**Hand-over after the visit to the mill's switchroom**

The mill runs metal-clad switchgear at 4.16 kV (4.76 kV at most, 60 Hz). Its breakers are worn out, but the cells stay. They need a three-pole draw-out circuit breaker on wheels. With their sister sites I expect 400 a year.

**Ratings:** 1200 A continuous, break 29 kA, carry 36 kA for 3 s, 60 kV impulse. It must open, close and open again without waiting, and recharge within 8 s. The battery gives 125 V DC, fused at 10 A a circuit. Tripping must still work at 70 V. Without supply, one person must be able to ready and close it with 250 N at most.

**Cell:** 914 mm wide, 1100 mm high, with rails at 705 mm track. The fixed contacts are 49 mm rods, 254 mm between phases, in rows 380 and 690 mm above the rails, and up to 3 mm out of line. From test to connected is 200 mm, driven by 32 mm rollers in the cell's upright slots. The earth bar (6.35 x 20 mm, on edge), the twelve-pin control coupler and the 26 mm floor ramp at the mouth also stay. There is no door, so the front must guard the operator.

**Safety:** it can't be racked while closed, or closed between positions. It trips even halfway through closing. Nothing in the drive may be left charged when it is rolled out.

**Handling:** 300 kg at most, for their lift truck. No oil for breaking the current, and nothing vented in normal switching.

**Money and means:** works cost under $9,000. We are a switchgear works without a vacuum furnace, and there is tooling money for one set of large moulds. Purchasing won't let the interrupters hang on a single supplier.

---

## What the cell and the fault demand

Three things set the size: the contact grid, 1200 A of copper, and the force between phases. Taking the fault peak as twice 36 kA, neighbouring arms push apart with 2×10⁻⁷ × 72,000² / 0.254 = 4.1 kN/m, or 1.2 kN over 0.3 m. A fully offset peak of 2.7 × 36 = 97 kA would make that 2.2 kN, which a type test must cover; arms and casing must first be worked out for it.

## Choices that fix the layout

| Question | Taken | Rejected, and why |
|---|---|---|
| Where the arc dies | SF6 puffer in a sealed pole | We can't make vacuum bottles without a furnace, and bought ones seldom interchange, so the design would hang on one supplier |
| Place of the drive | In front of the poles, with an earthed wall between | On top: a 654 mm pole and 674 mm drive plates make 1328 mm, over the 1100 |
| Closing energy | Spring, charged slowly by a motor | Solenoid: 253 J in 0.1 s is 2.5 kW, or 20 A at 125 V; the fuse is 10 A |
| Number of drives | One, with a tie bar to three pole shafts | One per pole triples springs, cams and latches against the cost aim |
| Truck | Folded 3 mm sides, a flat 3 mm bulkhead and a 4 mm floor | 6 mm sides and bulkhead add about 32 kg and take most of the mass reserve |
| Racking gear | One-start worm, 28:1 | Two starts halve the turns, but at about 9.5° lead the truck could drive the crank back |

## A pole that blows out its own arc

Main and arcing current take separate paths. Four copper blades, each 24 x 6 mm, carry the load: 1200 / 576 = 2.1 A/mm². They part after about 20 mm of stroke. The tungsten-copper contacts part at 26 mm, so the arc never burns the blades.

The pole crank of 60 mm swings 72°, which gives 2 × 60 × sin 36° = 70.5 mm of stroke. The same stroke drives an 84 mm piston that blows gas through a PTFE nozzle. The open gap is 37 mm. The gas stays in the pole; only a 6 bar bursting disc can vent it, down through a hatch in the floor.

The casing is cast epoxy. Its wall is about 10.8 mm above the lower flange, so 6 bar makes 0.6 × 79 / 10.8 = 4.4 MPa of hoop stress. The flat bottom lid bears more: where the sieve's recess leaves 12 mm, a plain plate would see 6 × 0.21 × 0.6 × 82² / 12² = 35 MPa. That must be worked out for the real shape and long-term strength, and the lid thickened there if need be, before a pressure test. All three poles use the same casing and the same pair of lids, which keeps to one set of large moulds.

## Two springs and a latch that always lets go

- **Closing spring:** 2460 to 4780 N over 70 mm, 253 J.
- **Opening spring:** 1880 to 2990 N over 57.4 mm, 140 J. Closing loads it, so a closed breaker can always open.
- **Strut stops:** with a strut's pin drawn, the closing spring would fly out by 74 mm with 2460 N behind it, the opening spring by 97 mm with 1880 N. A 6 mm pin in each spring guide runs in a slot of the rod and stops it 1 to 2 mm past its longest. In double shear it bears 2460 / 56.5 = 44 MPa.
- **Recharging while closed:** the cam's round rim carries the toggle roller through all 188° of charging, with 4° to spare. That gives open-close-open.
- **Trip-free:** the toggle stands on a hatchet, held by a half shaft that laps its edge by 1.4 mm. The strut loads the hatchet throughout the cam's rise, so turning the half shaft by 8° collapses the toggle at any point.
- **Motor:** 20 rpm × 18/70 is 31°/s, so 188° takes 6.1 s. It gives 50 × 70/18 × 0.95 = 185 N m against an estimated 146.
- **By hand:** a ratchet takes one 7.5° tooth a stroke, 25 strokes in all. 146 N m at 0.66 m is 221 N.
- **Surplus energy:** a close without load leaves an estimated 230 J, which a brake cam hands to a 300 J damper.

## Racking, and what it locks

The worm turns two 110 mm arms through 130°: 2 × 110 × sin 65° = 199 mm, in 10.1 turns. A shutter covers the crank's port, and pushing it down turns one interlock shaft with three duties:

- A blocker meets the main lever if the breaker is closed, so the port stays shut.
- A finger holds the trip shaft turned while the port is open.
- A bar rides on a notched sector and keeps the trip shaft turned between positions.

At the cell's mouth the 26 mm ramp lifts a tappet by 20 mm. It trips first, then frees the closing spring, which runs down with the contacts open.

## Reaching contacts that are out of line

Each arm ends in twelve sprung fingers on a floating cage. Their mouth is 59 mm wide, and a 49 mm rod 3 mm off centre needs 55. The control plug floats too, and two pilots line it up before its contacts meet.

## Pieces, materials and processes at 400 a year

| Pieces | Material | Process | What it asks of the shape |
|---|---|---|---|
| Cover and its wing frame, truck sheets | S235, DC01 | Laser, brake, weld, paint | Open bend reliefs, masked earthing seats |
| Beam, pole rails | S235 channel | Saw, drill | Plain lengths |
| Levers, drive plates | S235, S355, C45 | Laser, brake for the side plates' flanges, then bores in one jig or set-up | Flat outlines, plain bends |
| Drive shafts, closing and brake cams with their rollers, hatchet, prop | 16MnCr5 | Cut, case-harden, grind | Rounded inside corners |
| Spring guides, eyes, rods | C45 | Turn, mill | Round bodies with milled flats and slots |
| Casings, lids | Cast epoxy | Gel under pressure | 0.5° draft on the casing's cores; puffer bore honed |
| Bars, blades, arms | Copper ETP | Saw, laser or turn; silver | Bolted flat faces |
| Cluster fingers | Copper ETP | Blank | One flat profile; 28,800 a year pay for the tool |
| Arcing tips, fingers | Tungsten-copper | Press, sinter, infiltrate | Short, thick forms |
| Nozzle | PTFE | Turn | Bored from both ends |
| Buttons, bezels, flags | PC-ABS | Injection mould | Draft, thin ribs |

Laser and brake need no special dies for the cabinet, which serves the cost aim.

**Bought:** gear motor, coils, switches, relay, needle bearings, sprag clutches, shock absorbers, rod ends, valves, bursting discs, seals and fasteners.

## Order of assembly

1. Weld and paint the truck; fit wheels, latch, earth contact, control plug and racking gear.
2. Build each pole: contact set from below, then the shaft, then puffer and fixed contacts from above, then lids. Leak-test and fill.
3. Bolt the poles to their rails and link them.
4. Stack the drive on its middle plate and slide it in from the front. Fit the opening spring, the interlock, then the closing spring; both springs go in clamped to length.
5. Fit tappet, motor, arms and fingers, then faceplate and cover.

## Check against the brief

The changes called for in this text aren't in the model below yet, and all of them hold up its release.

| Target | Verdict |
|---|---|
| 4.76 kV, 60 kV impulse | To be tested; 162 mm of air between phases at the fingers |
| 1200 A | To be tested for heating; 2.1 A/mm² in the blades, more in the short tongues between them |
| Break 29 kA | To be tested |
| 36 kA for 3 s | To be tested; the arcing shunt may reach about 235 °C |
| Open-close-open | Met by the cam's shape; the latch's reset time is to be tested |
| Recharge in 8 s | Met by calculation, 6.1 s |
| 10 A circuits | Met in running: motor about 2 A with its brake, coils 5 A; the motor's starting surge is to be tested |
| Trip at 70 V | Coil gives 45 N against an estimated 30; to be tested |
| 250 N by hand | 221 N calculated; to be tested |
| 914 wide, 1100 high | Met: 902 and 1090 mm over the cover's wings |
| Rails, contact grid, 200 mm travel | Met: 705 and 254 mm, rows at 380 and 690 mm; 199 mm, by 32 mm rollers. Their middles run 352 to 416 mm above the rails; whether the slots reach so far must be measured in a cell |
| Contacts 3 mm out of line | Entry met; contact force to be tested |
| Earth bar, coupler, ramp | Earth bar's thickness met: fingers 6 mm apart spring onto its 6.35 mm. The rest is not shown: the brief lacks the pin grid and the places of bar, coupler and ramp, which must be measured. The floor clears the ramp by 27 - 26 = 1 mm, but guide channel, code block, earth contact and the truck's sides hang lower and must pass beside it; the earth contact's fault current is to be tested |
| Guarded front | Partly met, to be tried in a cell: cover, faceplate and earthed bulkhead guard the truck's own width, but alone they would leave 76 mm on each side and 207 mm above open to live parts. A 3 mm steel wing frame, welded on the cover, leaves (914 - 902) / 2 = 6 mm at each side and 1100 - 1090 = 10 mm above. Only 32 mm over the floor, for the ramp, and a 38 mm notch round the latch handle stay open. The arms' bare ends lie 560 + 115 + 149 = 824 mm behind both, and 0.87 m from the notch in a straight line. But 5 mm of each terminal shows between casing and arm sleeve, only 560 + 110 = 670 mm behind and within an arm's reach: a silicone ring, 50 mm in the bore and 5 mm wide, must fill that gap |
| Racking and closing locks, trip-free | Met by geometry, once the position bar is set: the blocker stops the shutter after about 3 mm, where the crank needs 27, and the trip shaft is held at 21° with the port open and 15° between positions, where 8° free the latch; tripping at full closing speed is to be tested |
| Springs run down on leaving | Not met yet, and to be tested; up to 5% of the energy may remain, and both springs keep the preload they are fitted with, which the strut stops hold when a pin is drawn. The camshaft must come to rest at the spring's dead centre, though holding pawl and one-way clutches now keep it from swinging back; how to free it there is to be worked out |
| 300 kg | Met on paper: the pieces add up to about 261 kg; to be weighed |
| No oil, no venting | Met in normal switching; the two bought shock absorbers hold a little oil, outside the poles |
| $9,000 | Not costed yet, which must be done before release; one drive, identical poles and sheet work without special dies serve it |

Weak spots, accepted where no change is named:

- The closing spring has an estimated fatigue safety of only 1.2. The mill must say how many closings it expects, and a life test must show them.
- A clogged nozzle can slow the opening stroke. The puffers' relief valves open only at 2 bar, which on three pistons outweighs the opening spring; they must open sooner, at a pressure that still lets the blast break 29 kA, to be worked out and tested.
- The sealed poles have no pressure switch, so a leak gives no alarm. Each needs a gas density switch that gives an alarm and cuts out the close coil; the close button still works, so nobody may press it after an alarm, and it needs a cover that can be locked. The signal must displace an auxiliary contact that the mill can spare, as all twelve coupler pins are in use.
- The position bar must be set with a feeler gauge.
- Some cut edges at the cover's bends need a hand file.

design.py (build123d, millimetres) builds the pieces and their assembly, and ends with product, the parts list, where each made piece names the folder of its shop programs. Its other words: bodies: what moves as one, the first standing still; joins: how the copies of a body hold; joints: a tree, each at 0 in the pose drawn; stops: copies that meet at the end of a range; loops: pins that close a linkage; couples: gears, screws, belts and cables; followers: pushed along until they touch; rolls: how it runs on the floor; springs: their two ends; order: each copy with the way it comes from, and how far; show: about six seconds of the product at work; along: threaded on before the wire is fixed; part_of: the larger machine; yearly: how many are made in a year; spec: the ratings, loads, sizes and flows of such a product; drives: what moves each axis; tools: tool points with their payload; harnesses: wires and cables with their ends, holds and runs, cut to length; fills: oil, gas, sand, potting or vacuum in a vessel, not drawn. Part 1 of 8:

FILE: design.py
"""Draw-out SF6 circuit breaker, 4.76 kV, 1200 A, 29 kA, with a motor-charged spring drive.


The truck's datum is the floor under the middle of the cover's face; y runs toward the cell's contacts."""
from functools import cache
from math import acos, asin, atan2, cos, degrees, pi, radians, sin, sqrt, tan

from build123d import *


# ---------------------------------------------------------------- plane geometry
def polar(r, angle):
    return Vector(r * cos(radians(angle)), r * sin(radians(angle)))


def heading(v):
    return degrees(atan2(v.Y, v.X))


def swung(point, pivot, angle):
    return pivot + polar((point - pivot).length, heading(point - pivot) + angle)


def knee(a, from_a, b, from_b):
    """The pin that joins a link from a and a link from b, left of the line from a to b."""
    span = (b - a).length
    return a + polar(from_a, heading(b - a) + degrees(acos((from_a**2 + span**2 - from_b**2) / (2 * from_a * span))))


def beside(pivot, angle, along, aside):
    """A place along an arm, and to its left."""
    return pivot + polar(along, angle) + polar(aside, angle + 90)


def xyz(x, place):
    return [x, *tuple(place)[:2]]


O = Vector(0, 0)
RIGHT, LEFT, REAR, FRONT, UP, DOWN = (1, 0, 0), (-1, 0, 0), (0, 1, 0), (0, -1, 0), (0, 0, 1), (0, 0, -1)
SIDES = (-1, 1)
PLAY = 0.5  # side play of levers and links
RUN = 0.06  # taken off a pin or shaft that runs in its bore
TIGHT = 0.05  # interference of a press fit
RACE = 0.006  # taken off a journal on which needles run: ground to h6 at 60 HRC, and not plated
DOWEL = {d: d - 0.02 for d in (4, 6, 8, 10)}  # reamed holes of pressed dowels
RIVET_HOLE = {d: d + 0.2 for d in (3, 4)}  # with room for the paint
LOOSE = {d: d + 0.2 for d in (6, 8, 10, 12, 14, 16, 20, 25)}  # holes and slots in which a pin runs freely
EDGE = 0.5  # chamfer of turned edges and lead-in of bores
THROUGH = (-1000, 1000)  # the span of a through cut
DRAFT, RIB_DRAFT = 1, 0.6  # of moulded walls, and of ribs and bores, degrees
M4, M6, M8, M10, M16 = 4, 6, 8, 10, 16  # tapped holes, drawn at the thread's outside diameter
SMALL_PIN, HUB_PIN, HEAVY_PIN = 4, 6, 8  # spring pins across hubs and shafts
PIVOT_D, SMALL_PIVOT_D = 10, 8  # shoulder screws and clevis pins on which levers swing
CLEAR = {3: 3.4, 4: 4.5, 5: 5.5, 6: 6.6, 8: 9, 10: 11, 12: 13.5, 16: 17.5}

# ---------------------------------------------------------------- front: places are (x, z), openings (x0, x1, z0, z1)
COVER_HALF, COVER_BOTTOM, COVER_TOP, COVER_T, COVER_RIM = 381, 32, 893, 3, 22
COVER_BOLTS = [(s * 355, z) for s in SIDES for z in (62, 785)]
WINDOW = (-174, 180, 424, 714)
WINDOW_X, WINDOW_Z = (WINDOW[0] + WINDOW[1]) / 2, (WINDOW[2] + WINDOW[3]) / 2
WINDOW_W, WINDOW_H = WINDOW[1] - WINDOW[0], WINDOW[3] - WINDOW[2]
SURROUND_T, SURROUND_RIVET, RAIL_RIVETS, STILE_RIVETS = 1.5, 11, 150, 119.5
WINDOW_RIVETS = [(WINDOW_X + a * u, WINDOW_Z + b * v) for a in SIDES for b in SIDES
                 for u, v in ((RAIL_RIVETS, WINDOW_H / 2 + SURROUND_RIVET), (WINDOW_W / 2 + SURROUND_RIVET, STILE_RIVETS))]
HANDLE_X, HANDLE_Z, HANDLE_SPAN, HANDLE_D, HANDLE_REACH, HANDLE_BEND = 246, 450, 127, 14, 38, 21
HANDLE_FEET = [(s * HANDLE_X, HANDLE_Z + e * HANDLE_SPAN / 2) for s in SIDES for e in SIDES]
PORT_X, PORT_Z, PORT = -344, 402, 38
SHUTTER_BOLTS = [(PORT_X, 227), (PORT_X, 330)]
LATCH_NOTCH = (-368, 87)
WING_HALF, WING_TOP, WING_LAP, WING_NOTCH = 451, 1090, (366, 877), -406  # 6 from the cell's walls, 10 from its top
PLUG_OPENING = (145, 217, 44, 104)
FACE_Y, FACE_T = 20, 2
FACE_BACK = FACE_Y + FACE_T
FACE_STUDS = [(x, z) for x in (-14, 162) for z in (465, 679)]
FLAG_WINDOW, COUNTER_WINDOW = (-162, -131, 684, 705), (-115, -76, 684, 705)
POINTER_SLOT, CHARGING_SLOT = (-25, -13, 496, 549), (10, 36, 452, 579)
# middle x, middle z, width, height, thickness, half the span of the rivets, their height over the middle
RATING_PLATE = (74.5, 671, 121, 71, 0.8, 52.5, 1)
CONTROL_PLATE = (-120, 615, 82, 61, 0.8, 35.5, 14.5)
CLASS_PLATE = (-102, 457, 118, 19, 1.5, 51, 0)
SERVICE_LABEL = (-118.5, 567.5, 77, 30, 0.2)
BUTTON_X, CLOSE_Z, OPEN_Z, BUTTON_STROKE = 84, 603, 544, 12
BEZEL_W, BEZEL_H, BEZEL_DEEP, BEZEL_CORNER = 53, 41, 24, 1.5
BEZEL_SCREWS, BEZEL_BOSS, BEZEL_CORE, BEZEL_RIB, BEZEL_RIBS_X, BEZEL_ROOT, CAP_GAP = 11, 5.4, 2.4, 1, 11, 1.5, 0.5
BEZEL_HOLES = [(BUTTON_X, z + s * BEZEL_SCREWS) for z in (CLOSE_Z, OPEN_Z) for s in SIDES]
CAP_W, CAP_H, CAP_Y, MOULD_WALL = 34, 22, -6, 2
STEM_D, STEM_Y, STEM_TENON = 8, (4.5, 32), (5, 7.5)
SURROUND_FLANGE, HANDLE_THREAD, SHUTTER_BOLT_HOLE, FACE_LAP = 20, 15, 22, 8

# ---------------------------------------------------------------- truck: places on the sides are (y, z)
SIDE_X, SIDE_T, SIDE_FLANGE, SIDE_BOTTOM, FRAME_TOP, FRAME_BACK = 372, 3, 55, 10, 887, 385
INSIDE_X = SIDE_X - SIDE_T
FLOOR_Z, FLOOR_T, FLOOR_LIP, TRUCK_BACK = 31, 4, 309, 735
WALL_T = 3
WALL_Y = FRAME_BACK - WALL_T
SILL_T, SILL_TOP = 5, 150
SILL_X = SIDE_X + SILL_T
SILL_BOLTS = [(y, 136) for y in (70, 218, 366)]
WHEEL_D, WHEEL_W, WHEEL_BORE, AXLE_D, AXLE_COLLAR = 76, 22, 20, 16, 8
AXLES = [(y, WHEEL_D / 2) for y in (75, 675)]
BEAM_Y, BEAM_W, BEAM_H, BEAM_T = 180, 80, 30, 6
BEAM_TOP = FLOOR_Z + BEAM_H
RAIL_HALF, RAIL_W, RAIL_H, RAIL_T = 315, 60, 30, 6  # channel DIN 1026 U 60
RIB_W, RIB_T, RIB_TOP = 30, 5, 790
LUG_X, LUG_TOP, LUG_W, LUG_T, LUG_BOLTS = 311, 978, 76, 6, (820, 860)
SIDE_PLATE = (142, 824, 110, 28, 0.8, 48, 0)
GUARD_Y, GUARD_TOP, GUARD_W = (67, 430), 122, 28
LATCH, LATCH_STOP, LATCH_T, LATCH_LIFT = Vector(394, 58), Vector(240, 64), 8, 4
LATCH_VEE = [(44, 60), (0, 20), (-34, 78), (-48, 78)]
STRIKER, STRIKER_BOLTS = Vector(432, 692), [(-345, 680), (-345, 704)]
PLUG_X, PLUG_Z, PLUG_ROD, PLUG_ROD_FRONT = 180, 85, 25.4, -5
# At its front stop the plug is driven home by racking; in the test position the operator pushes it across the racking travel.
PLUG_Y, PLUG_TRAVEL, GUIDE_T, GUIDE_LONG, GUIDE_LEAD = 690, 200, 3, 20, 2
PLUG_FLANGE, PLUG_FLANGE_T = (72, 40), 6
PLUG_STOP = PLUG_Y - PLUG_FLANGE_T
GUIDES_Y = (12, 232, PLUG_STOP - GUIDE_LONG - GUIDE_T)  # the rod never leaves the second and third
DETENT_Y, DETENT_HOLE, DETENT_BALL, DETENT_LONG = PLUG_STOP - GUIDE_LONG / 2, 4, 5, 20
DETENT_X = PLUG_X + PLUG_ROD / 2 + sqrt(DETENT_BALL**2 - DETENT_HOLE**2) / 2
CARRIER_T, CARRIER_W, CARRIER_Z, CARRIER_TIE, CARRIER_SCREWS = 3, 20, 37, -100, (9, 27)
GUIDE_BOLTS = [(s * 25, -10) for s in SIDES]
PLUG_PIN_Y = GUIDES_Y[2] - PLUG_TRAVEL - HUB_PIN / 2
PLUG_SOCKETS = [(14 * i - 35, z) for z in (30, 44) for i in range(6)]
PLUG_LONG, SOCKET_D, SOCKET_SEAT, SOCKET_COLLAR = 36, 7, 28, 9
FLOAT_PLACES, FLOAT_BUSH, FLOAT_WASHER, FLOAT_POCKET = [(s * 26, 0) for s in SIDES], (8, 18, 12), (6.4, 25, 1.5), 31  # the plug gives 2.5 each way
FLOAT_SPACER = (LOOSE[6], FLOAT_BUSH[0], FLOAT_BUSH[2] + PLAY)
PILOTS, PILOT_D, PILOT_LONG, PILOT_POINT, PILOT_SHANK = [(s * 46, 17) for s in SIDES], 10, 34, (2, 14), (8, 30)
EARTH_X, EARTH_Y, EARTH_BAR, EARTH_Z, EARTH_BOLTS = -130, 700, 6, 27, [(-28, -16), (-28, 16)]
EARTH_BEVEL, EARTH_FINGER_HOLE = 3.5, 8.5
CHANNEL_BOLT, CODE_BLOCK = (0, -5.5), (146, 25)
GROMMET, GROMMET_HOLE, GROMMET_BORE = (-70, 100), 22, 14
FLOOR_FRONT, LIP_FRONT, WHEEL_WELL, VALVE_HATCH_D, VALVE_HATCH_Y = 10, -12, (124, WHEEL_D + 10), 210, 530
FLOOR_WINDOWS = [(-280, -90, 245, 350), (-60, 130, 245, 350), (160, 280, 285, 350), (-280, -45, 45, 125), (140, 280, 65, 125)]
AXLE_NOTCH_R, PORT_NOTCH, SOCKET_HOLE, SHAFT_HOLE, PLUG_HOLE = 16, 14, 30, 26, 32  # openings of the sides and the bulkhead
ROOF_T, ROOF_FRONT, ROOF_LIP = 1.2, 10, 20
AXLE_COLLAR_D, AXLE_END, ANCHOR_R = 24, 5, 18
CHANNEL_W, CHANNEL_H, CHANNEL_T, CHANNEL_Y = 50, 20, 3, (-22, TRUCK_BACK - 20)
CODE_W, CODE_LONG, CODE_T, SILL_FRONT = 25, 40, 10, 50
LUG_EYE, LUG_EYE_DROP, LUG_CORNER, LUG_FOOT = 32, 42, 25, 800
GUARD_T, GUARD_BOTTOM, GUARD_NOTCH = 3, 22, (100, 58)
GUARD_WINDOW = [(410, 60), (362, 86), (193, 86), (143, 104), (92, 104), (92, 84), (140, 84), (189, 62), (352, 62), (410, 32)]
LATCH_HANDLE_T, LATCH_HANDLE_W = 4, 27
LATCH_TAIL, LATCH_OVER, LATCH_UNDER, LATCH_NECK = 14, 18, -12, -6  # edges of the latch lever, from its pivot
LATCH_HOOK = [(-270, LATCH_NECK), (-270, -24), (-260, -24), (-225, LATCH_UNDER)]  # a square face with a ramp of 19 degrees behind it
RUB_LONG, RUB_H, RUB_T, RUB_BEVEL = 150, 42, 3, 1.5
STRIKER_T, STRIKER_H, STRIKER_LEGS, STRIKER_D, STRIKER_NECK, STRIKER_LONG = 5, 50, (62, 72), 24, 15, 29.5
GUIDE_W, GUIDE_TOP, GUIDE_FOOT, GUIDE_SPARE_HOLE, GUIDE_BLOCK = 76, 22, 35, (-25, 12), (70, 42)
TUBE_WALL, ROD_NUT_LONG, KNOB_THREAD = 2, 20, 16
PLUG_HALF, PLUG_EDGES, SOCKET_BORE, SOCKET_FLOOR, SOLDER_CUP = 56, (-22, 54), 4, 14, (2.2, 8)
EARTH_FOOT, EARTH_TOP, EARTH_W, EARTH_PITCH, EARTH_ARM_Z = 42, 64, 60, 28, 16
EARTH_FINGER_T, EARTH_FINGER_W, EARTH_FINGER_Y, EARTH_TIP = 6, 50, 66, 8  # the fingers hang behind the floor, down to 8 above the cell's
EARTH_SCREWS = [(EARTH_Y + EARTH_FINGER_Y + s * EARTH_PITCH / 2, FLOOR_Z + EARTH_Z) for s in SIDES]

# ---------------------------------------------------------------- racking gear
RACK_MODULE, WHEEL_TEETH, WORM_D, WORM_LONG, WORM_HUB, WORM_SHAFT_D = 3, 28, 36, 40, 12, 16
WORM_CHAMFER = 30  # degrees from the end face, down to the hub, so that the thread runs out blunt
RACK = Vector(435, PORT_Z + (WORM_D + RACK_MODULE * WHEEL_TEETH) / 2)
RACK_SHAFT_D, RACK_ARM, RACK_START, RACK_SWING, RACK_ARM_X, RACK_ARM_T, RACK_STUB = 25, 110, -25, 130, 378, 12, 6
RACK_STOP, RACK_STOP_D, RACK_BUSH_D, WHEEL_FACE, WORM_BACKLASH, CRANK_HEX = polar(28, 155), 10, 32, 26, 0.3, (12, 20)
CHEEK_T, CHEEK_BOTTOM, CHEEK_TOP = 6, 270, 502
CHEEK_X = INSIDE_X - CHEEK_T
CHEEK_BOLTS = [(y, z) for y in (85, 275) for z in (355, 442)]
RUB_PLATE = Vector(305, 391)
BLOCK_LONG, BLOCK_TOP, BLOCK_SCREWS, OIL_HOLE, THRUST_DOWEL = 22, 15.6, 17, 3, (8, 14)
WORM_BLOCKS = (110, RACK.X - (WORM_LONG + BLOCK_LONG) / 2 - WORM_HUB - PLAY, RACK.X + (WORM_LONG + BLOCK_LONG) / 2 + WORM_HUB + PLAY)
WORM_SHAFT_Y = (25, WORM_BLOCKS[2] + BLOCK_LONG / 2)
SHUTTER_Y, SHUTTER_T, SHUTTER_TRAVEL, SHUTTER_EAR = 6.5, 3, 27.5, 28  # the crank's socket, 18 across, goes in and holds it down at 27
LOCK, LOCK_D, LOCK_ARM_X = Vector(110, 290), 12, -314
LOCK_PIN = LOCK + Vector(-86, SHUTTER_TRAVEL / 2)
LOCK_SWING = 2 * (180 - heading(LOCK_PIN - LOCK))
SMALL_LEVER_T, SMALL_HUB_R = 10, 12  # levers of the interlocks
POSITION_X, POSITION_PIN, POSITION_BAR_T, POSITION_BAR_W, POSITION_NOSE = -155, LOCK + polar(60, 97), 5, 18, 10
POSITION_ANGLE, POSITION_LINK_X = heading(RACK - POSITION_PIN), POSITION_X - PLAY - POSITION_BAR_T / 2
POSITION_BAR_X, POSITION_LUG_X = POSITION_LINK_X - POSITION_BAR_T, POSITION_X - POSITION_BAR_T
LAP_BOLTS, LAP_SLIDE = (130, 160), 4  # link and bar are set to length with a feeler gauge at the sector's rim
POSITION_STROKE = (RACK - swung(POSITION_PIN, LOCK, LOCK_SWING)).length - (RACK - POSITION_PIN).length
POSITION_GUIDE, POSITION_LUG_W, POSITION_LUG_T = RACK - polar(100, POSITION_ANGLE), 24, 6
SECTOR_R, SECTOR_HUB_R, SECTOR_NOTCH_R, SECTOR_END, SECTOR_GAP, SECTOR_PLAY = 46, 21, 25, 40, 2, 2  # the nose is clear from 24.5 of the shutter's travel
CHEEK = [(60, 460), (60, 335), (90, CHEEK_BOTTOM), (130, CHEEK_BOTTOM), (165, 340), (440, 340), (492, 375), (492, CHEEK_TOP), (370, CHEEK_TOP), (320, 460)]
CHEEK_WINDOW, RACK_BUSH_LONG, RACK_BUSH_FLANGE = (195, 400, 115, 70), 10, 40
RACK_HUB_R, RACK_EYE_R, RACK_ROLLER_D, RACK_ROLLER_W, RACK_ROLLER_BORE = 42, 17, 32, 24.5, 16
WHEEL_HUB_D, WHEEL_HUB_END, WHEEL_PIN, WORM_HUB_D, BLOCK_H, BLOCK_GAP = 44, 29, 21, 26, 48, 2
SHUTTER_W, SHUTTER_FOOT, SHUTTER_EAR_H, SHUTTER_EAR_LONG, TAB_W, TAB_ROOT, TAB_TIP, TAB_CORNER = 40, 209, 24, 30, 34, -8, -32, 14

# ---------------------------------------------------------------- poles: x and y from the pole's axis, z from the casing's foot
POLE_PITCH, POLE_Y, POLE_Z = 254, 560, 170
POLES_X = (-POLE_PITCH, 0, POLE_PITCH)
POLES = [Pos(x, POLE_Y, POLE_Z) for x in POLES_X]
CASING_R, CASING_BORE, CORE_DRAFT, CASING_H = 90, 76.5, 0.5, 590
HONED_DRAFT, HONING_STOCK = 0.25, 0.06  # of the bores as cast
FLANGE_R, FLANGE_FLAT, FLANGE_H = 112, 96, 26
LID_T, LID_SINK, LID_SINK_D, DOME_R, DOME_FLAT, DOME_H = 24, 10, 18, 95, 82, 40
LID_SCREWS = [polar(98, s * 90 + a) for s in SIDES for a in (-45, 0, 45)]
TERMINALS, TERMINAL_D, TERMINAL_IN, TERMINAL_OUT = (210, 520), 50, 70, 115
STUDS, STUD_Y = (210, 530), FRAME_BACK + RAIL_H - POLE_Y
STUD_X, FOOT_R = 30, 20  # two wide feet bear the side force of a short circuit
STUD_HOLES = [(s * STUD_X, z) for z in STUDS for s in SIDES]
PUFFER_Y, PUFFER_BORE, PARTITION, PUFFER_TOP = -32, 84, (344, 356), 456
POLE_SHAFT, POLE_SHAFT_D, POLE_SWING = Vector(-40, 80), 22, 72
SLEEVE_Y, SEAL_GROOVES = (-125, -50.5), (-100, -80)
CRANK_Y, POLE_LEVER_Y, DRIVE_ARM_Y, POLE_LEVER_T = -50, -137.5, -198, 12
POLE_CRANK, POLE_LEVER, DRIVE_ARM = polar(60, POLE_SWING / 2), polar(70, 90 + POLE_SWING / 2), polar(65, POLE_SWING / 2)
PISTON_STUD, ARC_PIN_STUD, PISTON_RECESS = 16, 12, 4
ROD_D, ROD_PIN, ROD_LINK, ROD_FLAT, BRAID_SCREW, PISTON_Z, PISTON_T = 24, 203, 264, 10, 236, 437, 12
ROD_BORE, ROD_PORT, ROD_PORT_Z = 10, 6, 364  # the second exhaust: the guide uncovers its ports from 27 to 33 of the stroke, once the contacts have parted
TULIP_Z = PISTON_Z + PISTON_T - PISTON_RECESS
TULIP_HEX, TULIP_NECK, TULIP_BEAD = (27, 18), (18, 24), (20.5, 27)  # the base: across, and up to
TULIP_FINGERS, TULIP_GAP, TULIP_R, TULIP_RELIEF, TULIP_LAND, TULIP_H = 6, 1, (13.2, 11.8), 16, (56, 60), 62.5
TULIP_GARTERS, TULIP_GARTER = (38, 44, 50), (11.9, 3, 0.6)  # radius, coil, wire: 47 N at each finger's land
FORK_W, FORK_ROOT = 10.4, 16
BLADE_HINGE, BLADE_PIN, BLADE_T, BLADES_X, TONGUE_X = Vector(55, 250), Vector(55, 295), 6, (-22, -8, 2, 16), (8, 16)
BAR_HALF, BAR_SCREWS, LOWER_BAR_T, UPPER_BAR_T, UPPER_BAR_Z = 25, 17, 24, 16, (310, 550)
BAR_EDGE, TONGUE_LONG, TONGUE_LEAD = 2, 30, 1.2
ARC_PIN_D, ARC_TIP_Z, ARC_TIP_LONG, ARC_PIN_SHANK, ARC_PIN_COLLAR, BRAID_END = 14, 474, 36, 18, (26, 8), 24
STRAP_T, STRAP_W, STRAP_RISE, STRAP_CRANK, STRAP_THREAD = 4, 36, 16, (2, 36), 16
HOLDER_D, HOLDER_H, HOLDER_EAR_R, HOLDER_EAR_T, LEDGE_Z, LEDGE_R = 42, 30, 10, 12, 542, 13
HOLDER_TOP, HOLDER_SCREWS = UPPER_BAR_Z[1] + STRAP_RISE, [(s * 57, PUFFER_Y) for s in SIDES]
SPREAD = 0.08  # the fixed tongues spread the sprung blades so far
PISTON_BAND = (PUFFER_BORE - 3.1, PUFFER_BORE - 0.1, 5.6)  # inside, outside, width
REFILL_D, REFILL_T, REFILL_LIFT, REFILL_PORT = 76, 1.5, 3, 14
REFILL_PORTS = [Vector(0, PUFFER_Y) + polar(28.5, 90 * i) for i in range(4)]
RELIEF_D, RELIEF_HEAD, RELIEFS = 10, (12, 4), [polar(33, 45 + 90 * i) for i in range(4)]
GUIDE_RING = (28.6, 35.6, 1.5)
LUG_D, LUG_PALM, LUG_BARREL, BRAID_WASHER = 13, 19, (9, 22), (6.4, 14, 1.5)  # a fault presses the lugs onto the rod and the bar that back them
SHUNT_MM2, SHUNT_LONG, SHUNT_LEAN = 50, 190, 15  # bears its share of 36 kA for 3 s; its loop leans clear of the earthed crank
NOZZLE_SCREWS = [polar(35, 90 + 120 * i) for i in range(3)]
VALVE, SIEVE, DISC = (0, -45), (0, 22), (46, -36)
DISC_INSERT, DISC_BORE = (27, 36, LID_T), 20
ARM_D, ARM_LONG, FINGERS, FINGER_T, CAGE_T, GARTERS, GARTER_R, GARTER_D, GARTER_WIRE = 49, 185, 12, 6, 4, (-16, 20), 42.5, 7, 1.4
ARM_BORE, ARM_FLOOR, ARM_WASHER, BAR_WASHER = 32, 20, (16.3, 31.5, 1.75), (8.4, 13, 0.8)
CAGE_SCREWS = [polar(20, 90 + 120 * i) for i in range(3)]
CAGE_SPACER, CAGE_WASHER, CAGE_FLOAT = (4.2, 6, CAGE_T + PLAY), (4.3, 12, 1), 1.5  # the cluster rocks on its heels and follows a contact 3 off the axis
TIE_T, TIE_PIN_D = 8, 12
BOSS_ROOT, BOSS_R, SHED_R, SHED_Y, FOOT_CORNER = 60, (36, 34), 42, (100, TERMINAL_OUT - 5), 16  # the casing round its terminals and studs
SHAFT_BOSS_R, SHAFT_RIB, SHAFT_RIB_R, SHAFT_BOSS_Y = 32, POLE_SHAFT + Vector(10, 75), 14, (SLEEVE_Y[0] + 5, -30)
PUFFER_WALL, PUFFER_WEB, BAR_WINDOW = 10, (55, CASING_R - 4, 210, 330), 36
BAR_THREAD, ARM_THREAD = 19.5, 26  # depths in the terminal
TERMINAL_NECK = (86, 96)  # keys the terminal in the resin
SLEEVE_D, SLEEVE_FLANGE, SLEEVE_GROOVE, SLEEVE_SEAL = 36, 46, -88, (31, 3)  # its O-ring is squeezed 17%
BAR_SEATS, BAR_RELIEF = ((TERMINALS[0] - BAR_HALF, BLADE_HINGE.Y + 13), (TERMINALS[1] - BAR_HALF, UPPER_BAR_Z[1])), 1.5
LID_HOLLOW, SIEVE_D, SIEVE_DEEP, SCREEN_D, SCREEN_T, SCREEN_HOLE, SCREEN_RINGS = (70, 62), 74, 12, 84, 2, 4, ((14, 6), (28, 12))
POLE_HUB_R, POLE_EYE_R, INNER_HUB_R, INNER_EYE_R, LINK_PIN_D, ROD_PIN_LONG, INSULATING_T = 20, 13, 17.5, 11, 10, 21, 10
ROD_TAIL, PISTON_STUD_LONG, GUIDE_D, GUIDE_SHANK, GUIDE_NECK, GUIDE_FLANGE = 12, 24, 30, 22, 36, (42, 2.5)
BLAST_HOLE, BLAST_HOLES = 7.5, [polar(20.5, 30 * i) for i in range(12)]
NOZZLE_FLANGE, NOZZLE_FOOT, NOZZLE_H, NOZZLE_THROAT = 30.5, (25, 28), 79, (7.5, 67, 69.5)  # radii and heights
NOZZLE_RING = (2 * NOZZLE_FOOT[1] + 0.4, PUFFER_BORE - 4, 3)
TIP_SOCKET, BLADE_LONG, BLADE_R, BLADE_LINK_T, BLADE_LINK_R, BLADE_LINK_WEB, BLADE_LINK_DROP = (8, 6.5), 69, 12, 3, 8, (34, 60), 15
ARM_SLEEVE_D, ARM_SLEEVE_LONG, CAGE_R, CAGE_BORE, CAGE_ROOT, CAGE_THREAD, FINGER_ENDS = 58, 149, 40, 22, 31, 14, (-32, 38)
BLADE_PIN_D, BLADE_SLEEVE_BORE, BLADE_SLEEVE_D, BLADE_SLEEVE_LONG = 8, 8.1, 10, TONGUE_X[1] - TONGUE_X[0] - 0.3
BLADE_LINK, BLADE_LINK_X = BLADE_PIN - Vector(PUFFER_Y, ROD_LINK), ROD_D / 2 + PLAY + BLADE_LINK_T
LID_INSERT, STUD_INSERT, VALVE_INSERT, HOLDER_INSERT = (8, 12, 20), (12, 22, 30), (12, 22, LID_T), (6, 10, 16)  # thread, outside, length
LID_SEAL, LID_SEAL_DEEP, SHAFT_SEAL, SEAL_GROOVE_W = (164, 3), 2.4, (17, 3), 4  # O-rings, squeezed 20% and 17%

# ---------------------------------------------------------------- spring drive: places are (y, z)
PLATE_T, LEFT_PLATE_X, MID_PLATE_X, RIGHT_PLATE_X = 6, -72, 42, 104
LEFT_IN, MID_OUT, RIGHT_OUT = LEFT_PLATE_X + PLATE_T, MID_PLATE_X + PLATE_T, RIGHT_PLATE_X + PLATE_T
PLATE_FRONT, PLATE_BOTTOM, PLATE_TOP, PLATE_FLANGE = 25, 322, 735, 52
LEFT_WINDOW, KNEE_WINDOW, REAR_WINDOW = (155, 395, 130, 110), (182, 395, 76, 110), (290, 519, 110, 36)  # for inspection and greasing
RIGHT_WINDOW, TOGGLE_WINDOW = (295, 645, 95, 100), (140, 366, 110, 52)
FLANGE_BOLT, FOOT_BOLT, WALL_BOLTS, FOOT_BOLTS = 38, 26, (425, 650), (160, 200)
FLANGE_BOLTS_X = (LEFT_PLATE_X + FLANGE_BOLT, RIGHT_OUT - FLANGE_BOLT)
FOOT_HOLES = [(x, y) for x in (LEFT_PLATE_X + FOOT_BOLT, RIGHT_OUT - FOOT_BOLT) for y in FOOT_BOLTS]
SHAFT_D, NEEDLE_D, NEEDLE_W = 25, 32, 12
NEEDLE_SEAT, BEARING_BOSS, BEARING_FLANGE = NEEDLE_D - 0.02, 40, 44
HUB_D, ROOT_R, TOOTH_ROOT_R = 42, 1, 0.7  # inside corners of hardened pieces are rounded
HUB_GAP = (NEEDLE_W - PLATE_T) / 2 + PLAY
CAM, CAM_X, CAM_T, CAM_HUB, ROLLER_R = Vector(170, 515), 64, 12, 12.5, 14
CHARGED, RISE_FROM, RISE_TO, CAM_DROP = 188, 198, 342, 69  # camshaft angles
# A cam's law lists camshaft angles and the slope there. A quiet ramp takes up the roller's play, then the slope grows evenly
CAM_LAW = [(CHARGED - 2, 0.45), (RISE_FROM, 0.15), (222, 1), (291, 1), (RISE_TO, 0)]
CAM_HUB_D, CAM_CROOK, CAM_PIN_INSET = 38, 15.5, 5.5
LINK_T, MAIN_ARM, MAIN_SWING = 4, 75, 45
MAIN = Vector(258.6, 394.4)
MAIN_PIN = MAIN - polar(MAIN_ARM, MAIN_SWING / 2)
# The link leans 10 degrees or more past the cam's push all through the rise, so the strut always loads the latch and a close can be tripped anywhere
TOGGLE, LINK_PIN = CAM + polar(82, 261), MAIN + polar(55, 210)
LINK_LONG = (TOGGLE - LINK_PIN).length
KNEE_STOP, KNEE_STOP_D, KNEE_BUFFER_D = CAM + polar(113, 247), 10, 30  # held by both plates, it catches the flying toggle short of its dead centre
HATCHET, HATCHET_ARM, HATCHET_R, HATCHET_BORE = CAM + Vector(-88, -30), polar(35.5, -46), 46.7, 16
TRIP_REACH, TRIP_ANGLE, TRIP_D, TRIP_LATCH_D, TRIP_CUT, TRIP_SET = 45.3, 160, 14, 20, 2.8, 22.5  # the flat lies past the shaft's middle: it laps the hatchet by 1.4, and clears its rim by 1 when tripped
HATCHET_OVER, MAIN_OVER = 1, 1  # overtravel to the stops, degrees
HATCHET_PIN = HATCHET + HATCHET_ARM
STRUT_LONG = (TOGGLE - HATCHET_PIN).length
TRIP = HATCHET + polar(TRIP_REACH, TRIP_ANGLE)
PADDLE_X, PADDLE_T, PADDLE_TOP, PADDLE_REAR, PADDLE_TAIL, TOE_R = 81, 20, Vector(0, 43), Vector(43, 20), Vector(8, -46), 6
LOCK_TRIP = 21  # the interlock turns the trip shaft so far, and 15 degrees while the bar rests on the sector; the latch lets go at 8
TRIP_JOURNAL, TRIP_ARM_X, TRIP_FLAT = 10, RIGHT_OUT + 4 + PLAY + SMALL_LEVER_T / 2, TRIP_ANGLE - 180 + TRIP_SET
TRIP_NEEDLES, TOGGLE_NEEDLE_D = ((TRIP_JOURNAL, 14, 10), (TRIP_D, 20, 12)), 18  # bore, outside, width
TRIP_SEATS = [outside - 0.02 for _, outside, _ in TRIP_NEEDLES]
TRIP_TAIL, TRIP_PIN_ANGLE = Vector(14, -42), -35
TRIP_NOTCH = (CAM_X - 2, CAM_X + CAM_T + 2)
FINGER_TIP = swung(swung(TRIP + PADDLE_TAIL, TRIP, -LOCK_TRIP) + polar(2 * TOE_R, -5), LOCK, -LOCK_SWING)
LOCK_FINGER_X = RIGHT_PLATE_X - SMALL_LEVER_T - PLAY
PROP, PROP_X, PROP_T, PROP_TAIL, STOP_R, STOP_ROLLER_D = Vector(60, 655), 80, 8, Vector(0, 54), 52, 24
STOP_STUD_SEAT, AXLE_HEAD, AXLE_RELIEF, PROP_HALF, PROP_HUB_R, BUFFER_LONG = 11.96, 3, 1.5, 8, 13, 24
PROP_TOE = Vector(TRIP.X, CLOSE_Z)
PROP_SEAT = CAM + polar(STOP_R, heading(PROP - CAM) - degrees(acos(STOP_R / (PROP - CAM).length)))
PROP_ANGLE = heading(PROP_SEAT - PROP) + 0.35  # the roller bears 1 under the prop's middle, and so holds it in
PROP_REST = beside(PROP, PROP_ANGLE, 75, -10)
PROP_SWITCH, PROP_SWITCH_W, PROP_SWITCH_SCREWS = beside(PROP, PROP_ANGLE, 94, -PROP_HALF), 25, [(s * 8, -13) for s in SIDES]
PROP_SWITCH_HOLES = [beside(PROP_SWITCH, PROP_ANGLE, *p) for p in PROP_SWITCH_SCREWS]
TAPPET, TAPPET_X, TAPPET_T, TAPPET_W, TAPPET_LIFT = Vector(105, 505), RIGHT_OUT + 5, 6, 18, 20
TAPPET_ENDS, TAPPET_ARM_Z, TAPPET_RAMP = (6, 611), (412, 436), [(49, 444.5), (61, 456.5)]
PROP_LIFT, PROP_LIFT_D = Vector(TAPPET.X, 602), 6
PROP_PEG, BLOCKER_T, BLOCKER_HUB_R, BLOCKER_TAIL, BLOCKER_ARM = beside(PROP, PROP_ANGLE, 146, 0), 5, 12, 195, polar(70, 90)
BLOCKER, BLOCKER_NOSE = beside(PROP_PEG, PROP_ANGLE, 12, 62), beside(PROP_PEG, PROP_ANGLE, -1, TOE_R + 2 + PLAY)
BLOCKER_X, BLOCKER_LEVER_X = RIGHT_PLATE_X - PLAY - BLOCKER_T, RIGHT_PLATE_X - HUB_GAP - SMALL_LEVER_T
STOP_ROLLER = swung(PROP_SEAT, CAM, -CHARGED)
COIL_W, COIL_LONG, COIL_NOSE, COIL_GAP, COIL_SCREWS = 40, 56, 6, 1.5, (14, 42)
CLOSE_COIL, TRIP_COIL = PROP + PROP_TAIL + Vector(TOE_R + COIL_NOSE + COIL_GAP, 0), TRIP + PADDLE_REAR + Vector(0, TOE_R + COIL_NOSE + COIL_GAP)
COIL_HOLES = [p for s in COIL_SCREWS for p in (CLOSE_COIL + Vector(s, 0), TRIP_COIL + Vector(0, s))]
GEAR_MODULE, GEAR_TEETH, PINION_TEETH, GEAR_BACKLASH, GEAR_X, GEAR_T, MOTOR_ANGLE = 2, 70, 18, 0.15, -59, 15, 45
MOTOR = CAM + polar(GEAR_MODULE * (GEAR_TEETH + PINION_TEETH) / 2, MOTOR_ANGLE)
CLUTCH_D, KEY_W, KEY_H, KEY_LONG, KEY_SEAT, GEAR_HUB_D, GEAR_LONG = 52, 8, 5, 28, 9.4, 68, 2 * GEAR_T
MOTOR_SCREWS, GEARHEAD_LONG = [Vector(a * 32, b * 32) for a in SIDES for b in SIDES], 55  # put in from outside, so the motor comes off with its pinion
RATCHET_TEETH, RATCHET_R, RATCHET_ROOT, GULLET_R, RATCHET_T, RATCHET_GAP, PAWL_ANGLE, HOLD_TURN = 48, 60, 56, 1.6, 10, (1, 2), 210, 117  # the hand stroke runs 3 degrees past the holding pawl's seat
SOCKET_X, SOCKET_Z, SOCKET_W, SOCKET_H, SOCKET_LONG, LEVER_T, LEVER_STROKE = 23, 532, 22, 26, 56, 3, 13  # one tooth a stroke; the handle stops short of the slot's end
LEVER_IN = (SOCKET_X - SOCKET_W / 2, SOCKET_X + SOCKET_W / 2)
LEVER_PINS = [Vector(34, 507), Vector(41, 468)]
LEVER_STOP = CAM + polar(105, 188)
RATCHET_X = LEVER_IN[0] + PLAY
PAWL, PAWL_TAIL = CAM + polar(74, 183), polar(16, 215)
HOLD_PAWL, HOLD_LIFT = swung(PAWL, CAM, HOLD_TURN), 2.7  # at rest it lies so many degrees up a tooth's back
POINTER, POINTER_X, POINTER_T, POINTER_PIN, LOBE_BASE = CAM + Vector(85, 6), -19, 3, CAM + Vector(-90, 20), 22
LIMIT, LIMIT_SCREWS = POINTER_PIN + Vector(0, 23.5), [(-10, 14), (10, 14)]
CRANK_T, CRANK_THROW, EYE_W, CRANK_PIN_D, ANCHOR_D, TANG_W, ANCHOR_T = 16, 35, 28, 20, 16, 16, 8
CLOSING_PIN = CAM + Vector(0, CRANK_THROW)
CLOSING_CRANK_X, OPENING_CRANK_X = RIGHT_OUT + HUB_GAP, LEFT_PLATE_X - HUB_GAP - CRANK_T
CLOSING_X, OPENING_X = CLOSING_CRANK_X + CRANK_T + PLAY + EYE_W / 2, OPENING_CRANK_X - PLAY - EYE_W / 2
COLLAR_W, EYE_BUSH_D, EYE_BUSH_LONG, LEVER_BUSH_D, LEVER_BUSH_FLANGE = 12, 23, 25, 28, (35, 1.5)
SHAFT_LONG = RIGHT_OUT - LEFT_PLATE_X + 2 * HUB_GAP + CRANK_T + COLLAR_W
CAMSHAFT_X = LEFT_PLATE_X - HUB_GAP - COLLAR_W
# wire, outside, active coils, free length, fitted length
CLOSING_SPRING = (10, 64, 19.5, 404, 330)  # 2460 N, 4780 N charged: 252 J, at 430 to 830 MPa in shot-peened silicon-chrome wire
OPENING_SPRING = (8.5, 64, 16, 344, 190)  # 2990 N, 1880 N open: 140 J, and 1.2 bar on the pistons at the end; of the closing spring's shot-peened silicon-chrome grade
RETURN_SPRING, RESET_SPRING, LIGHT_SPRING = (1, 8, 18, 32, 40), (1.3, 11, 20, 41, 52), (0.7, 8, 24, 30, 40)  # hooked at both ends: 13, 18 and 2.5 N
POST_D, POST_NECK, SPRING_ARM = 4, 2.8, 24
BUTTON_SPRING = (0.7, 11, 5, 29, FACE_Y - CAP_Y - 2 * MOULD_WALL)
FOOT_SEAT, CLOSING_SEAT, OPENING_SEAT = 30, 70, 48  # from a pin to the spring's seat
SEAT_D, SEAT_T, SPIGOT_D, SPIGOT_LONG, STRUT_ROD_D, STRUT_STUD, STRUT_VENT = 59, 8, 42, 15, 20, (12, 16), 5
STRUT_STOP, STRUT_STOP_PIN = 130, (6, 40)  # height over the guide's seat; the pin holds the spring's preload when the strut is unpinned
CLOSING_ANCHOR = CLOSING_PIN - Vector(0, CLOSING_SEAT + CLOSING_SPRING[4] + FOOT_SEAT)
OPENING_ANCHOR = MAIN_PIN - Vector(0, OPENING_SEAT + OPENING_SPRING[4] + FOOT_SEAT)
OUTPUT_X, OUTPUT_T, OUTPUT_ARM, OUTPUT_HALF, BUFFER_D, PILLAR_D, BALL_W = 18, 20, polar(100, MAIN_SWING / 2), 14, 40, 16, 14
PINCH_AT, PINCH_END, PINCH_SLIT, BUFFER_SQUEEZE = 21, 32, 2, 1
BUFFER = beside(MAIN, -MAIN_SWING / 2, 60, BUFFER_SQUEEZE - OUTPUT_HALF - BUFFER_D / 2)
CLOSED_STOP = beside(MAIN, MAIN_SWING / 2 + MAIN_OVER, 60, OUTPUT_HALF + PILLAR_D / 2)
ROCKER, ROCKER_ARM, ROCKER_REST, ROCKER_R, ROCKER_NOSE = Vector(169, 605), 90, -60, 13, 9
LONG_PILLARS = [BUFFER, CLOSED_STOP, Vector(300, 690), Vector(110, 650), Vector(60, 380), ROCKER]
SHORT_PILLARS = [Vector(200, 690), Vector(300, 560), Vector(232, 340)]
DAMPER_X, DAMPER_ARM, DAMPER_EYE_R, DAMPER_D, DAMPER_LONG, DAMPER_ROD, DAMPER_STROKE = -8, polar(80, 90 + MAIN_SWING), 12, 25, 90, 10, 16
DAMPER_ELBOW, STOP_COLLAR = (70, 14), (32, 3, 13)  # the collar: across, ahead of the body, on its thread
DAMPER = MAIN + Vector(DAMPER_EYE_R + STOP_COLLAR[1], DAMPER_ARM.length)  # it takes the last 10 degrees of the opening stroke; at the collar it has 2 of its own in hand
BRIDGE, BRIDGE_T, BRIDGE_H, BRIDGE_THREAD = Vector(306, DAMPER.Y), 20, 45, 19
BRAKE_X, BRAKE_ANGLE, BRAKE_D, BRAKE_LONG, BRAKE_ROD, BRAKE_BUTTON, BRAKE_STROKE = -2, 37.5, 32, 95, 12, (25, 10), 25  # the closing damper
BRAKE_LAW = [(330, 0), (340, 0.22), (364, 0.3), (380, 0.4)]  # the slope grows as the camshaft slows, so the damper runs at 5 m/s at most
BRAKE_NOSE_R, BRAKE_HUB_R, BRAKE_HUB, BRAKE_PIN_ANGLE, BRAKE_PIN_LONG = 6, 27, (-11, 9), 35, 50
BRAKE_ROLLER_D, BRAKE_NEEDLE_D, BRAKE_AXLE_D, BRAKE_BRIDGE_H = 32, 22, 16, 55
ROCKER_X, ROCKER_GRIP = (BRAKE_X - CAM_T / 2 - PLAY - LINK_T, BRAKE_X + CAM_T / 2 + PLAY), CAM_T + 2 * LINK_T + 3 * PLAY
BRAKE = beside(ROCKER, ROCKER_REST, ROCKER_ARM, ROCKER_NOSE) + polar(ROCKER_R + BRAKE_BUTTON[1] + BRAKE_STROKE + PLAY, BRAKE_ANGLE)
BRAKE_WAY, BRAKE_BRIDGE = Vector(xyz(0, polar(1, BRAKE_ANGLE))), BRAKE + polar(60, BRAKE_ANGLE)
BRIDGE_HOLES = [(0, s * 14) for s in SIDES]
BRIDGE_SCREWS = [beside(place, angle, *hole) for place, angle in ((BRIDGE, 0), (BRAKE_BRIDGE, BRAKE_ANGLE)) for hole in BRIDGE_HOLES]
BALL_OFF = BALL_W / 2 + 2
UPPER_BALL = Vector(OUTPUT_X - BALL_OFF, MAIN.X + OUTPUT_ARM.X, MAIN.Y + OUTPUT_ARM.Y)
LOWER_BALL = Vector(POLE_SHAFT.X + DRIVE_ARM.X, POLE_Y + DRIVE_ARM_Y - BALL_OFF, POLE_Z + POLE_SHAFT.Y + DRIVE_ARM.Y)
ROD_WAY, ROD_END_LONG, DRIVE_ROD_LONG = (UPPER_BALL - LOWER_BALL).normalized(), 43, 90
FLAG, FLAG_T, FLAG_R, FLAG_SECTOR, FLAG_SEAM = Vector(75, 695), 6, 50, 56, 176
FLAG_LINK_X = OPENING_X - EYE_W / 2 - PLAY - LINK_T
FLAG_X = FLAG_LINK_X - PLAY - FLAG_T
FLAG_PIN, COUNTER_PIN = FLAG + polar(MAIN_ARM, -MAIN_SWING / 2), FLAG + Vector(-10, -12)
TARGET_ANGLES = (FLAG_SEAM + FLAG_SECTOR / 2, FLAG_SEAM - FLAG_SECTOR / 2)
TARGET_RADII = (20, 33)
TARGET_SCREWS = [polar(r, a) for a in TARGET_ANGLES for r in TARGET_RADII]
COUNTER, COUNTER_SCREWS, COUNTER_PLUNGER, COUNTER_DRUMS = Vector(23, 692), [(12, 10), (27, 10)], (-34, -8), (-36, -7, -6, 0)
SHELF_Z, SHELF_T, SHELF_SCREWS = 665, 3, [(200, 643), (300, 643)]
AUX_X, AUX_LONG, AUX_SCREWS = -172, 130, [(x, s * 37) for x in (-15, -115) for s in SIDES]
STRIP, STRIP_WAYS, STRIP_PITCH, STRIP_SCREWS = (-215, 290), 12, 12, 82
RELAY, RELAY_SCREWS = (-120, 245), 28
PLATE_GROMMETS = [Vector(190, 688), Vector(150, 672)]
WALL_MOUNTS, SHELF_MOUNT, MOUNT_H = [(-165, GROMMET[1]), *[(STRIP[0], z) for z in (210, 345, 480, 620)]], (STRIP[0], 215), 5
MOTOR_MOUNT, LIMIT_MOUNT = (-190, 150), (115, 692)
STRIP_TOP, STRIP_ROW, STRIP_X = 10, 7, [(i - (STRIP_WAYS - 1) / 2) * STRIP_PITCH for i in range(STRIP_WAYS)]
SHELF_HOLES = ([(AUX_X + x, FLAG.X + y) for x, y in AUX_SCREWS] + [(STRIP[0] + s * STRIP_SCREWS, STRIP[1]) for s in SIDES]
               + [(RELAY[0] + s * RELAY_SCREWS, RELAY[1]) for s in SIDES])
PLATE_BEND, PLATE_TAPER, MOTOR_HOLE, BOLT_NOTCH_R = 8, [(PLATE_FRONT, 350), (88, 270), (BEAM_Y - BEAM_W / 2, 190)], 42, 13
MID_PLATE_BACK, MID_PLATE_TOP, MID_WINDOW, MID_WINDOW_D, PILLAR_THREAD = 325, 710, Vector(230, 620), 80, 15
PILLAR_WASHER = (8.4, 21, 4)
PILLAR_SPIGOT = (12, 5)  # in reamed holes, they line up the bearings of the three plates

BRACKET_T, BRACKET_H, BRACKET_LEG, BRACKET_END, BRACKET_NOTCH = 4, 24, 34, 13, (11, 21, -16, -3)
COLLAR_D, CRANK_HUB_R, CRANK_EYE_R, MAIN_LEVER_T, MAIN_EYE_R = 40, 22, 17, 20, 14
HUB_PIN_INSET, TOGGLE_PIN_D, TOGGLE_EYE_R, STRUT_WAIST, HATCHET_HUB_R = 6.5, 12, 11, 16, 14
POST_STUD, POST_FOOT, POST_BODY = (12, 19), (36, 4), 20  # of the prop's and the holding pawl's posts
POST_GRIPS = (MID_PLATE_X - RATCHET_X + PLAY, RIGHT_PLATE_X - PROP_X + PLAY)
EYE_D, FOOT_EYE_D, FOOT_EYE_END, STRUT_GUIDE_LONG, STRUT_FLOOR, CLOSING_ROD_LONG, OPENING_ROD_LONG = 38, 34, 16, 170, 20, 210, 145
MOTOR_SHAFT_D, PINION_HUB_D, PINION_LONG, PINION_PIN = 16, 26, GEAR_T + 12, GEAR_T + HUB_PIN_INSET
LEVER_FOOT, LEVER_HEEL, LEVER_BACK, LOBE_REACH, LOBE_T = -54, -60, (24, -20), 24, 12  # from the camshaft
LOBE_ANGLE = 81  # of the lobe at full charge: the limit switch opens 3 degrees past dead centre
LOBE_SHOULDER = (polar(7, -25), 20)  # lifts the pointer off its discharged mark from 45 degrees on
POINTER_BOW, POINTER_TIP, POINTER_HEEL = (40, 44), (-149, 4), 42  # from the camshaft
POINTER_HUB = (13, 18, 36)  # tenon, outside, length
FLAG_HUB_R, FLAG_FAN_R, FLAG_SQUARE, TARGET_HUB_R, TARGET_W = 21, 40, 8, 13, 36
SHELF_END, SHELF_FRONT, SHELF_Y, SHELF_FLANGE = -312, 28, (175, 340), 34


def hook_eye(spring):
    return (POST_NECK + spring[0]) / 2


def hooked(x, pin, angle, spring=RETURN_SPRING):
    """A return spring: its plane, the pin that it pulls and its anchor pin."""
    return x, pin, pin + polar(spring[4] - 2 * hook_eye(spring), angle)


HAND_PAWL_SPRING = hooked(29.5, PAWL + PAWL_TAIL, 305)
HOLD_PAWL_SPRING = hooked(27, HOLD_PAWL + swung(PAWL_TAIL, O, HOLD_TURN - HOLD_LIFT), 305 + HOLD_TURN)
HATCHET_SPRING = hooked(55, HATCHET + polar(22, 158), 229, RESET_SPRING)
PROP_SPRING = hooked(96, beside(PROP, PROP_ANGLE, 35, 0), 275)
TRIP_SPRING = hooked(RIGHT_OUT + 19, TRIP + Vector(SPRING_ARM, 0), 90, LIGHT_SPRING)
LOCK_SPRING = hooked(LEFT_PLATE_X - 16, LOCK + Vector(SPRING_ARM, 0), 270, RESET_SPRING)
TRIP_REST = TRIP + Vector(SPRING_ARM / 2, 0) + polar(11, degrees(acos(6 / SPRING_ARM)))


def rise(law, angle):
    """The area under a cam's law, up to that angle of the camshaft."""
    area = 0
    for (a, before), (b, after) in zip(law, law[1:]):
        turned = min(max(angle - a, 0), b - a)
        area += turned * (before + (after - before) * turned / (b - a) / 2)
    return area


def main_angle(cam_angle):
    """Where the closing cam puts the main shaft while the toggle is latched."""
    whole = rise(CAM_LAW, RISE_TO)
    return -MAIN_SWING * (whole - rise(CAM_LAW, cam_angle)) / (whole - rise(CAM_LAW, RISE_FROM))


def latched_roller(cam_angle):
    return knee(HATCHET_PIN, STRUT_LONG, swung(LINK_PIN, MAIN, main_angle(cam_angle)), LINK_LONG)


def brake_roller(cam_angle):
    return ROCKER + polar(ROCKER_ARM, ROCKER_REST + rise(BRAKE_LAW, cam_angle))


def freed_hatchet(roller):
    return heading(knee(roller, STRUT_LONG, HATCHET, HATCHET_ARM.length) - HATCHET) - heading(HATCHET_ARM)


def hatchet_angle(main):
    """How far the freed hatchet has swung while the roller runs off along the cam's dwell."""
    return freed_hatchet(knee(swung(LINK_PIN, MAIN, main), LINK_LONG, CAM, (TOGGLE - CAM).length + 0.3))


HATCHET_SWING = -freed_hatchet(knee(KNEE_STOP, KNEE_BUFFER_D / 2 + ROLLER_R, swung(LINK_PIN, MAIN, -MAIN_SWING), LINK_LONG))
HATCHET_STOP, HATCHET_STOP_D, HATCHET_SLOT = HATCHET + polar(25, 210), 8, 68  # the pin stops the reset; the slot's far end clears it even with the toggle straight
BRAKE_ROLLER = brake_roller(360)
ROCKER_ANGLE = heading(BRAKE_ROLLER - ROCKER)
BRAKE_ROD_OUT = (BRAKE - beside(ROCKER, ROCKER_ANGLE, ROCKER_ARM, ROCKER_NOSE)).dot(polar(1, BRAKE_ANGLE)) - ROCKER_R


# ---------------------------------------------------------------- sketches
def outline(*corners):
    """A polygon; a third number at a corner is its radius."""
    corners = [(*c, 0)[:3] for c in corners]
    if sum(a[0] * b[1] - a[1] * b[0] for a, b in zip(corners, corners[1:] + corners[:1])) < 0:
        corners.reverse()
    with BuildSketch() as sketch:
        Polygon(*[c[:2] for c in corners], align=None)
        for u, v, r in corners:
            if r:
                fillet(sketch.vertices().sort_by_distance((u, v, 0))[0], r)
    return sketch.sketch


def rect(u0, u1, v0, v1, r=0):
    return outline((u0, v0, r), (u1, v0, r), (u1, v1, r), (u0, v1, r))


def centred(w, h, r=0, at=(0, 0)):
    u, v = tuple(at)[:2]
    return rect(u - w / 2, u + w / 2, v - h / 2, v + h / 2, r)


def circles(d, *places):
    with BuildSketch() as sketch:
        with Locations(*[Vector(p) for p in places or [O]]):
            Circle(d / 2)
    return sketch.sketch


def hexagon(flats):
    with BuildSketch() as sketch:
        RegularPolygon(flats / 2, 6, major_radius=False)
    return sketch.sketch


def lever(*eyes):
    """Round eyes (place, radius), each joined to the next by tangents."""
    eyes = [(Vector(p), r) for p, r in eyes]
    with BuildSketch() as sketch:
        for (p, a), (q, b) in zip(eyes, eyes[1:]):
            way, spread = heading(q - p), degrees(acos((a - b) / (q - p).length))
            with BuildLine():
                first = ThreePointArc(p + polar(a, way + spread), p - polar(a, way), p + polar(a, way - spread))
                second = ThreePointArc(q + polar(b, way - spread), q + polar(b, way), q + polar(b, way + spread))
                Line(first @ 1, second @ 0)
                Line(second @ 1, first @ 0)
            make_face()
    return sketch.sketch


def sector(inner, outer, start, end):
    with BuildSketch() as sketch:
        with BuildLine():
            rim = CenterArc(O, outer, start, end - start)
            hub = CenterArc(O, inner, start, end - start)
            Line(rim @ 1, hub @ 1)
            Line(hub @ 0, rim @ 0)
        make_face()
    return sketch.sketch


def stop_slot(start, sweep, pin):
    """A curved slot whose ends stop a pin, and whose sides clear it."""
    short = degrees((PLAY - 0.02) / start.length) / abs(sweep)
    with BuildSketch() as sketch:
        SlotArc(Edge.make_three_point_arc(*[swung(start, O, sweep * part) for part in (short, 0.5, 1 - short)]), pin + 2 * PLAY)
    return sketch.sketch


def folded(t, *path, r=None):
    """The section of a bent sheet that lies left of the path; the inside radius is one thickness unless given."""
    r, path = r or t, [Vector(p) for p in path]
    ways = [heading(b - a) for a, b in zip(path, path[1:])]
    near, far = [], []
    for p, before, after in zip(path, ways[:1] + ways, ways + ways[-1:]):
        bend = (after - before + 180) % 360 - 180
        q = p + polar(t / cos(radians(bend / 2)), before + bend / 2 + 90)
        near.append((p.X, p.Y, (r + t * (bend > 0)) * bool(bend)))
        far.append((q.X, q.Y, (r + t * (bend < 0)) * bool(bend)))
    return outline(*near, *far[::-1])
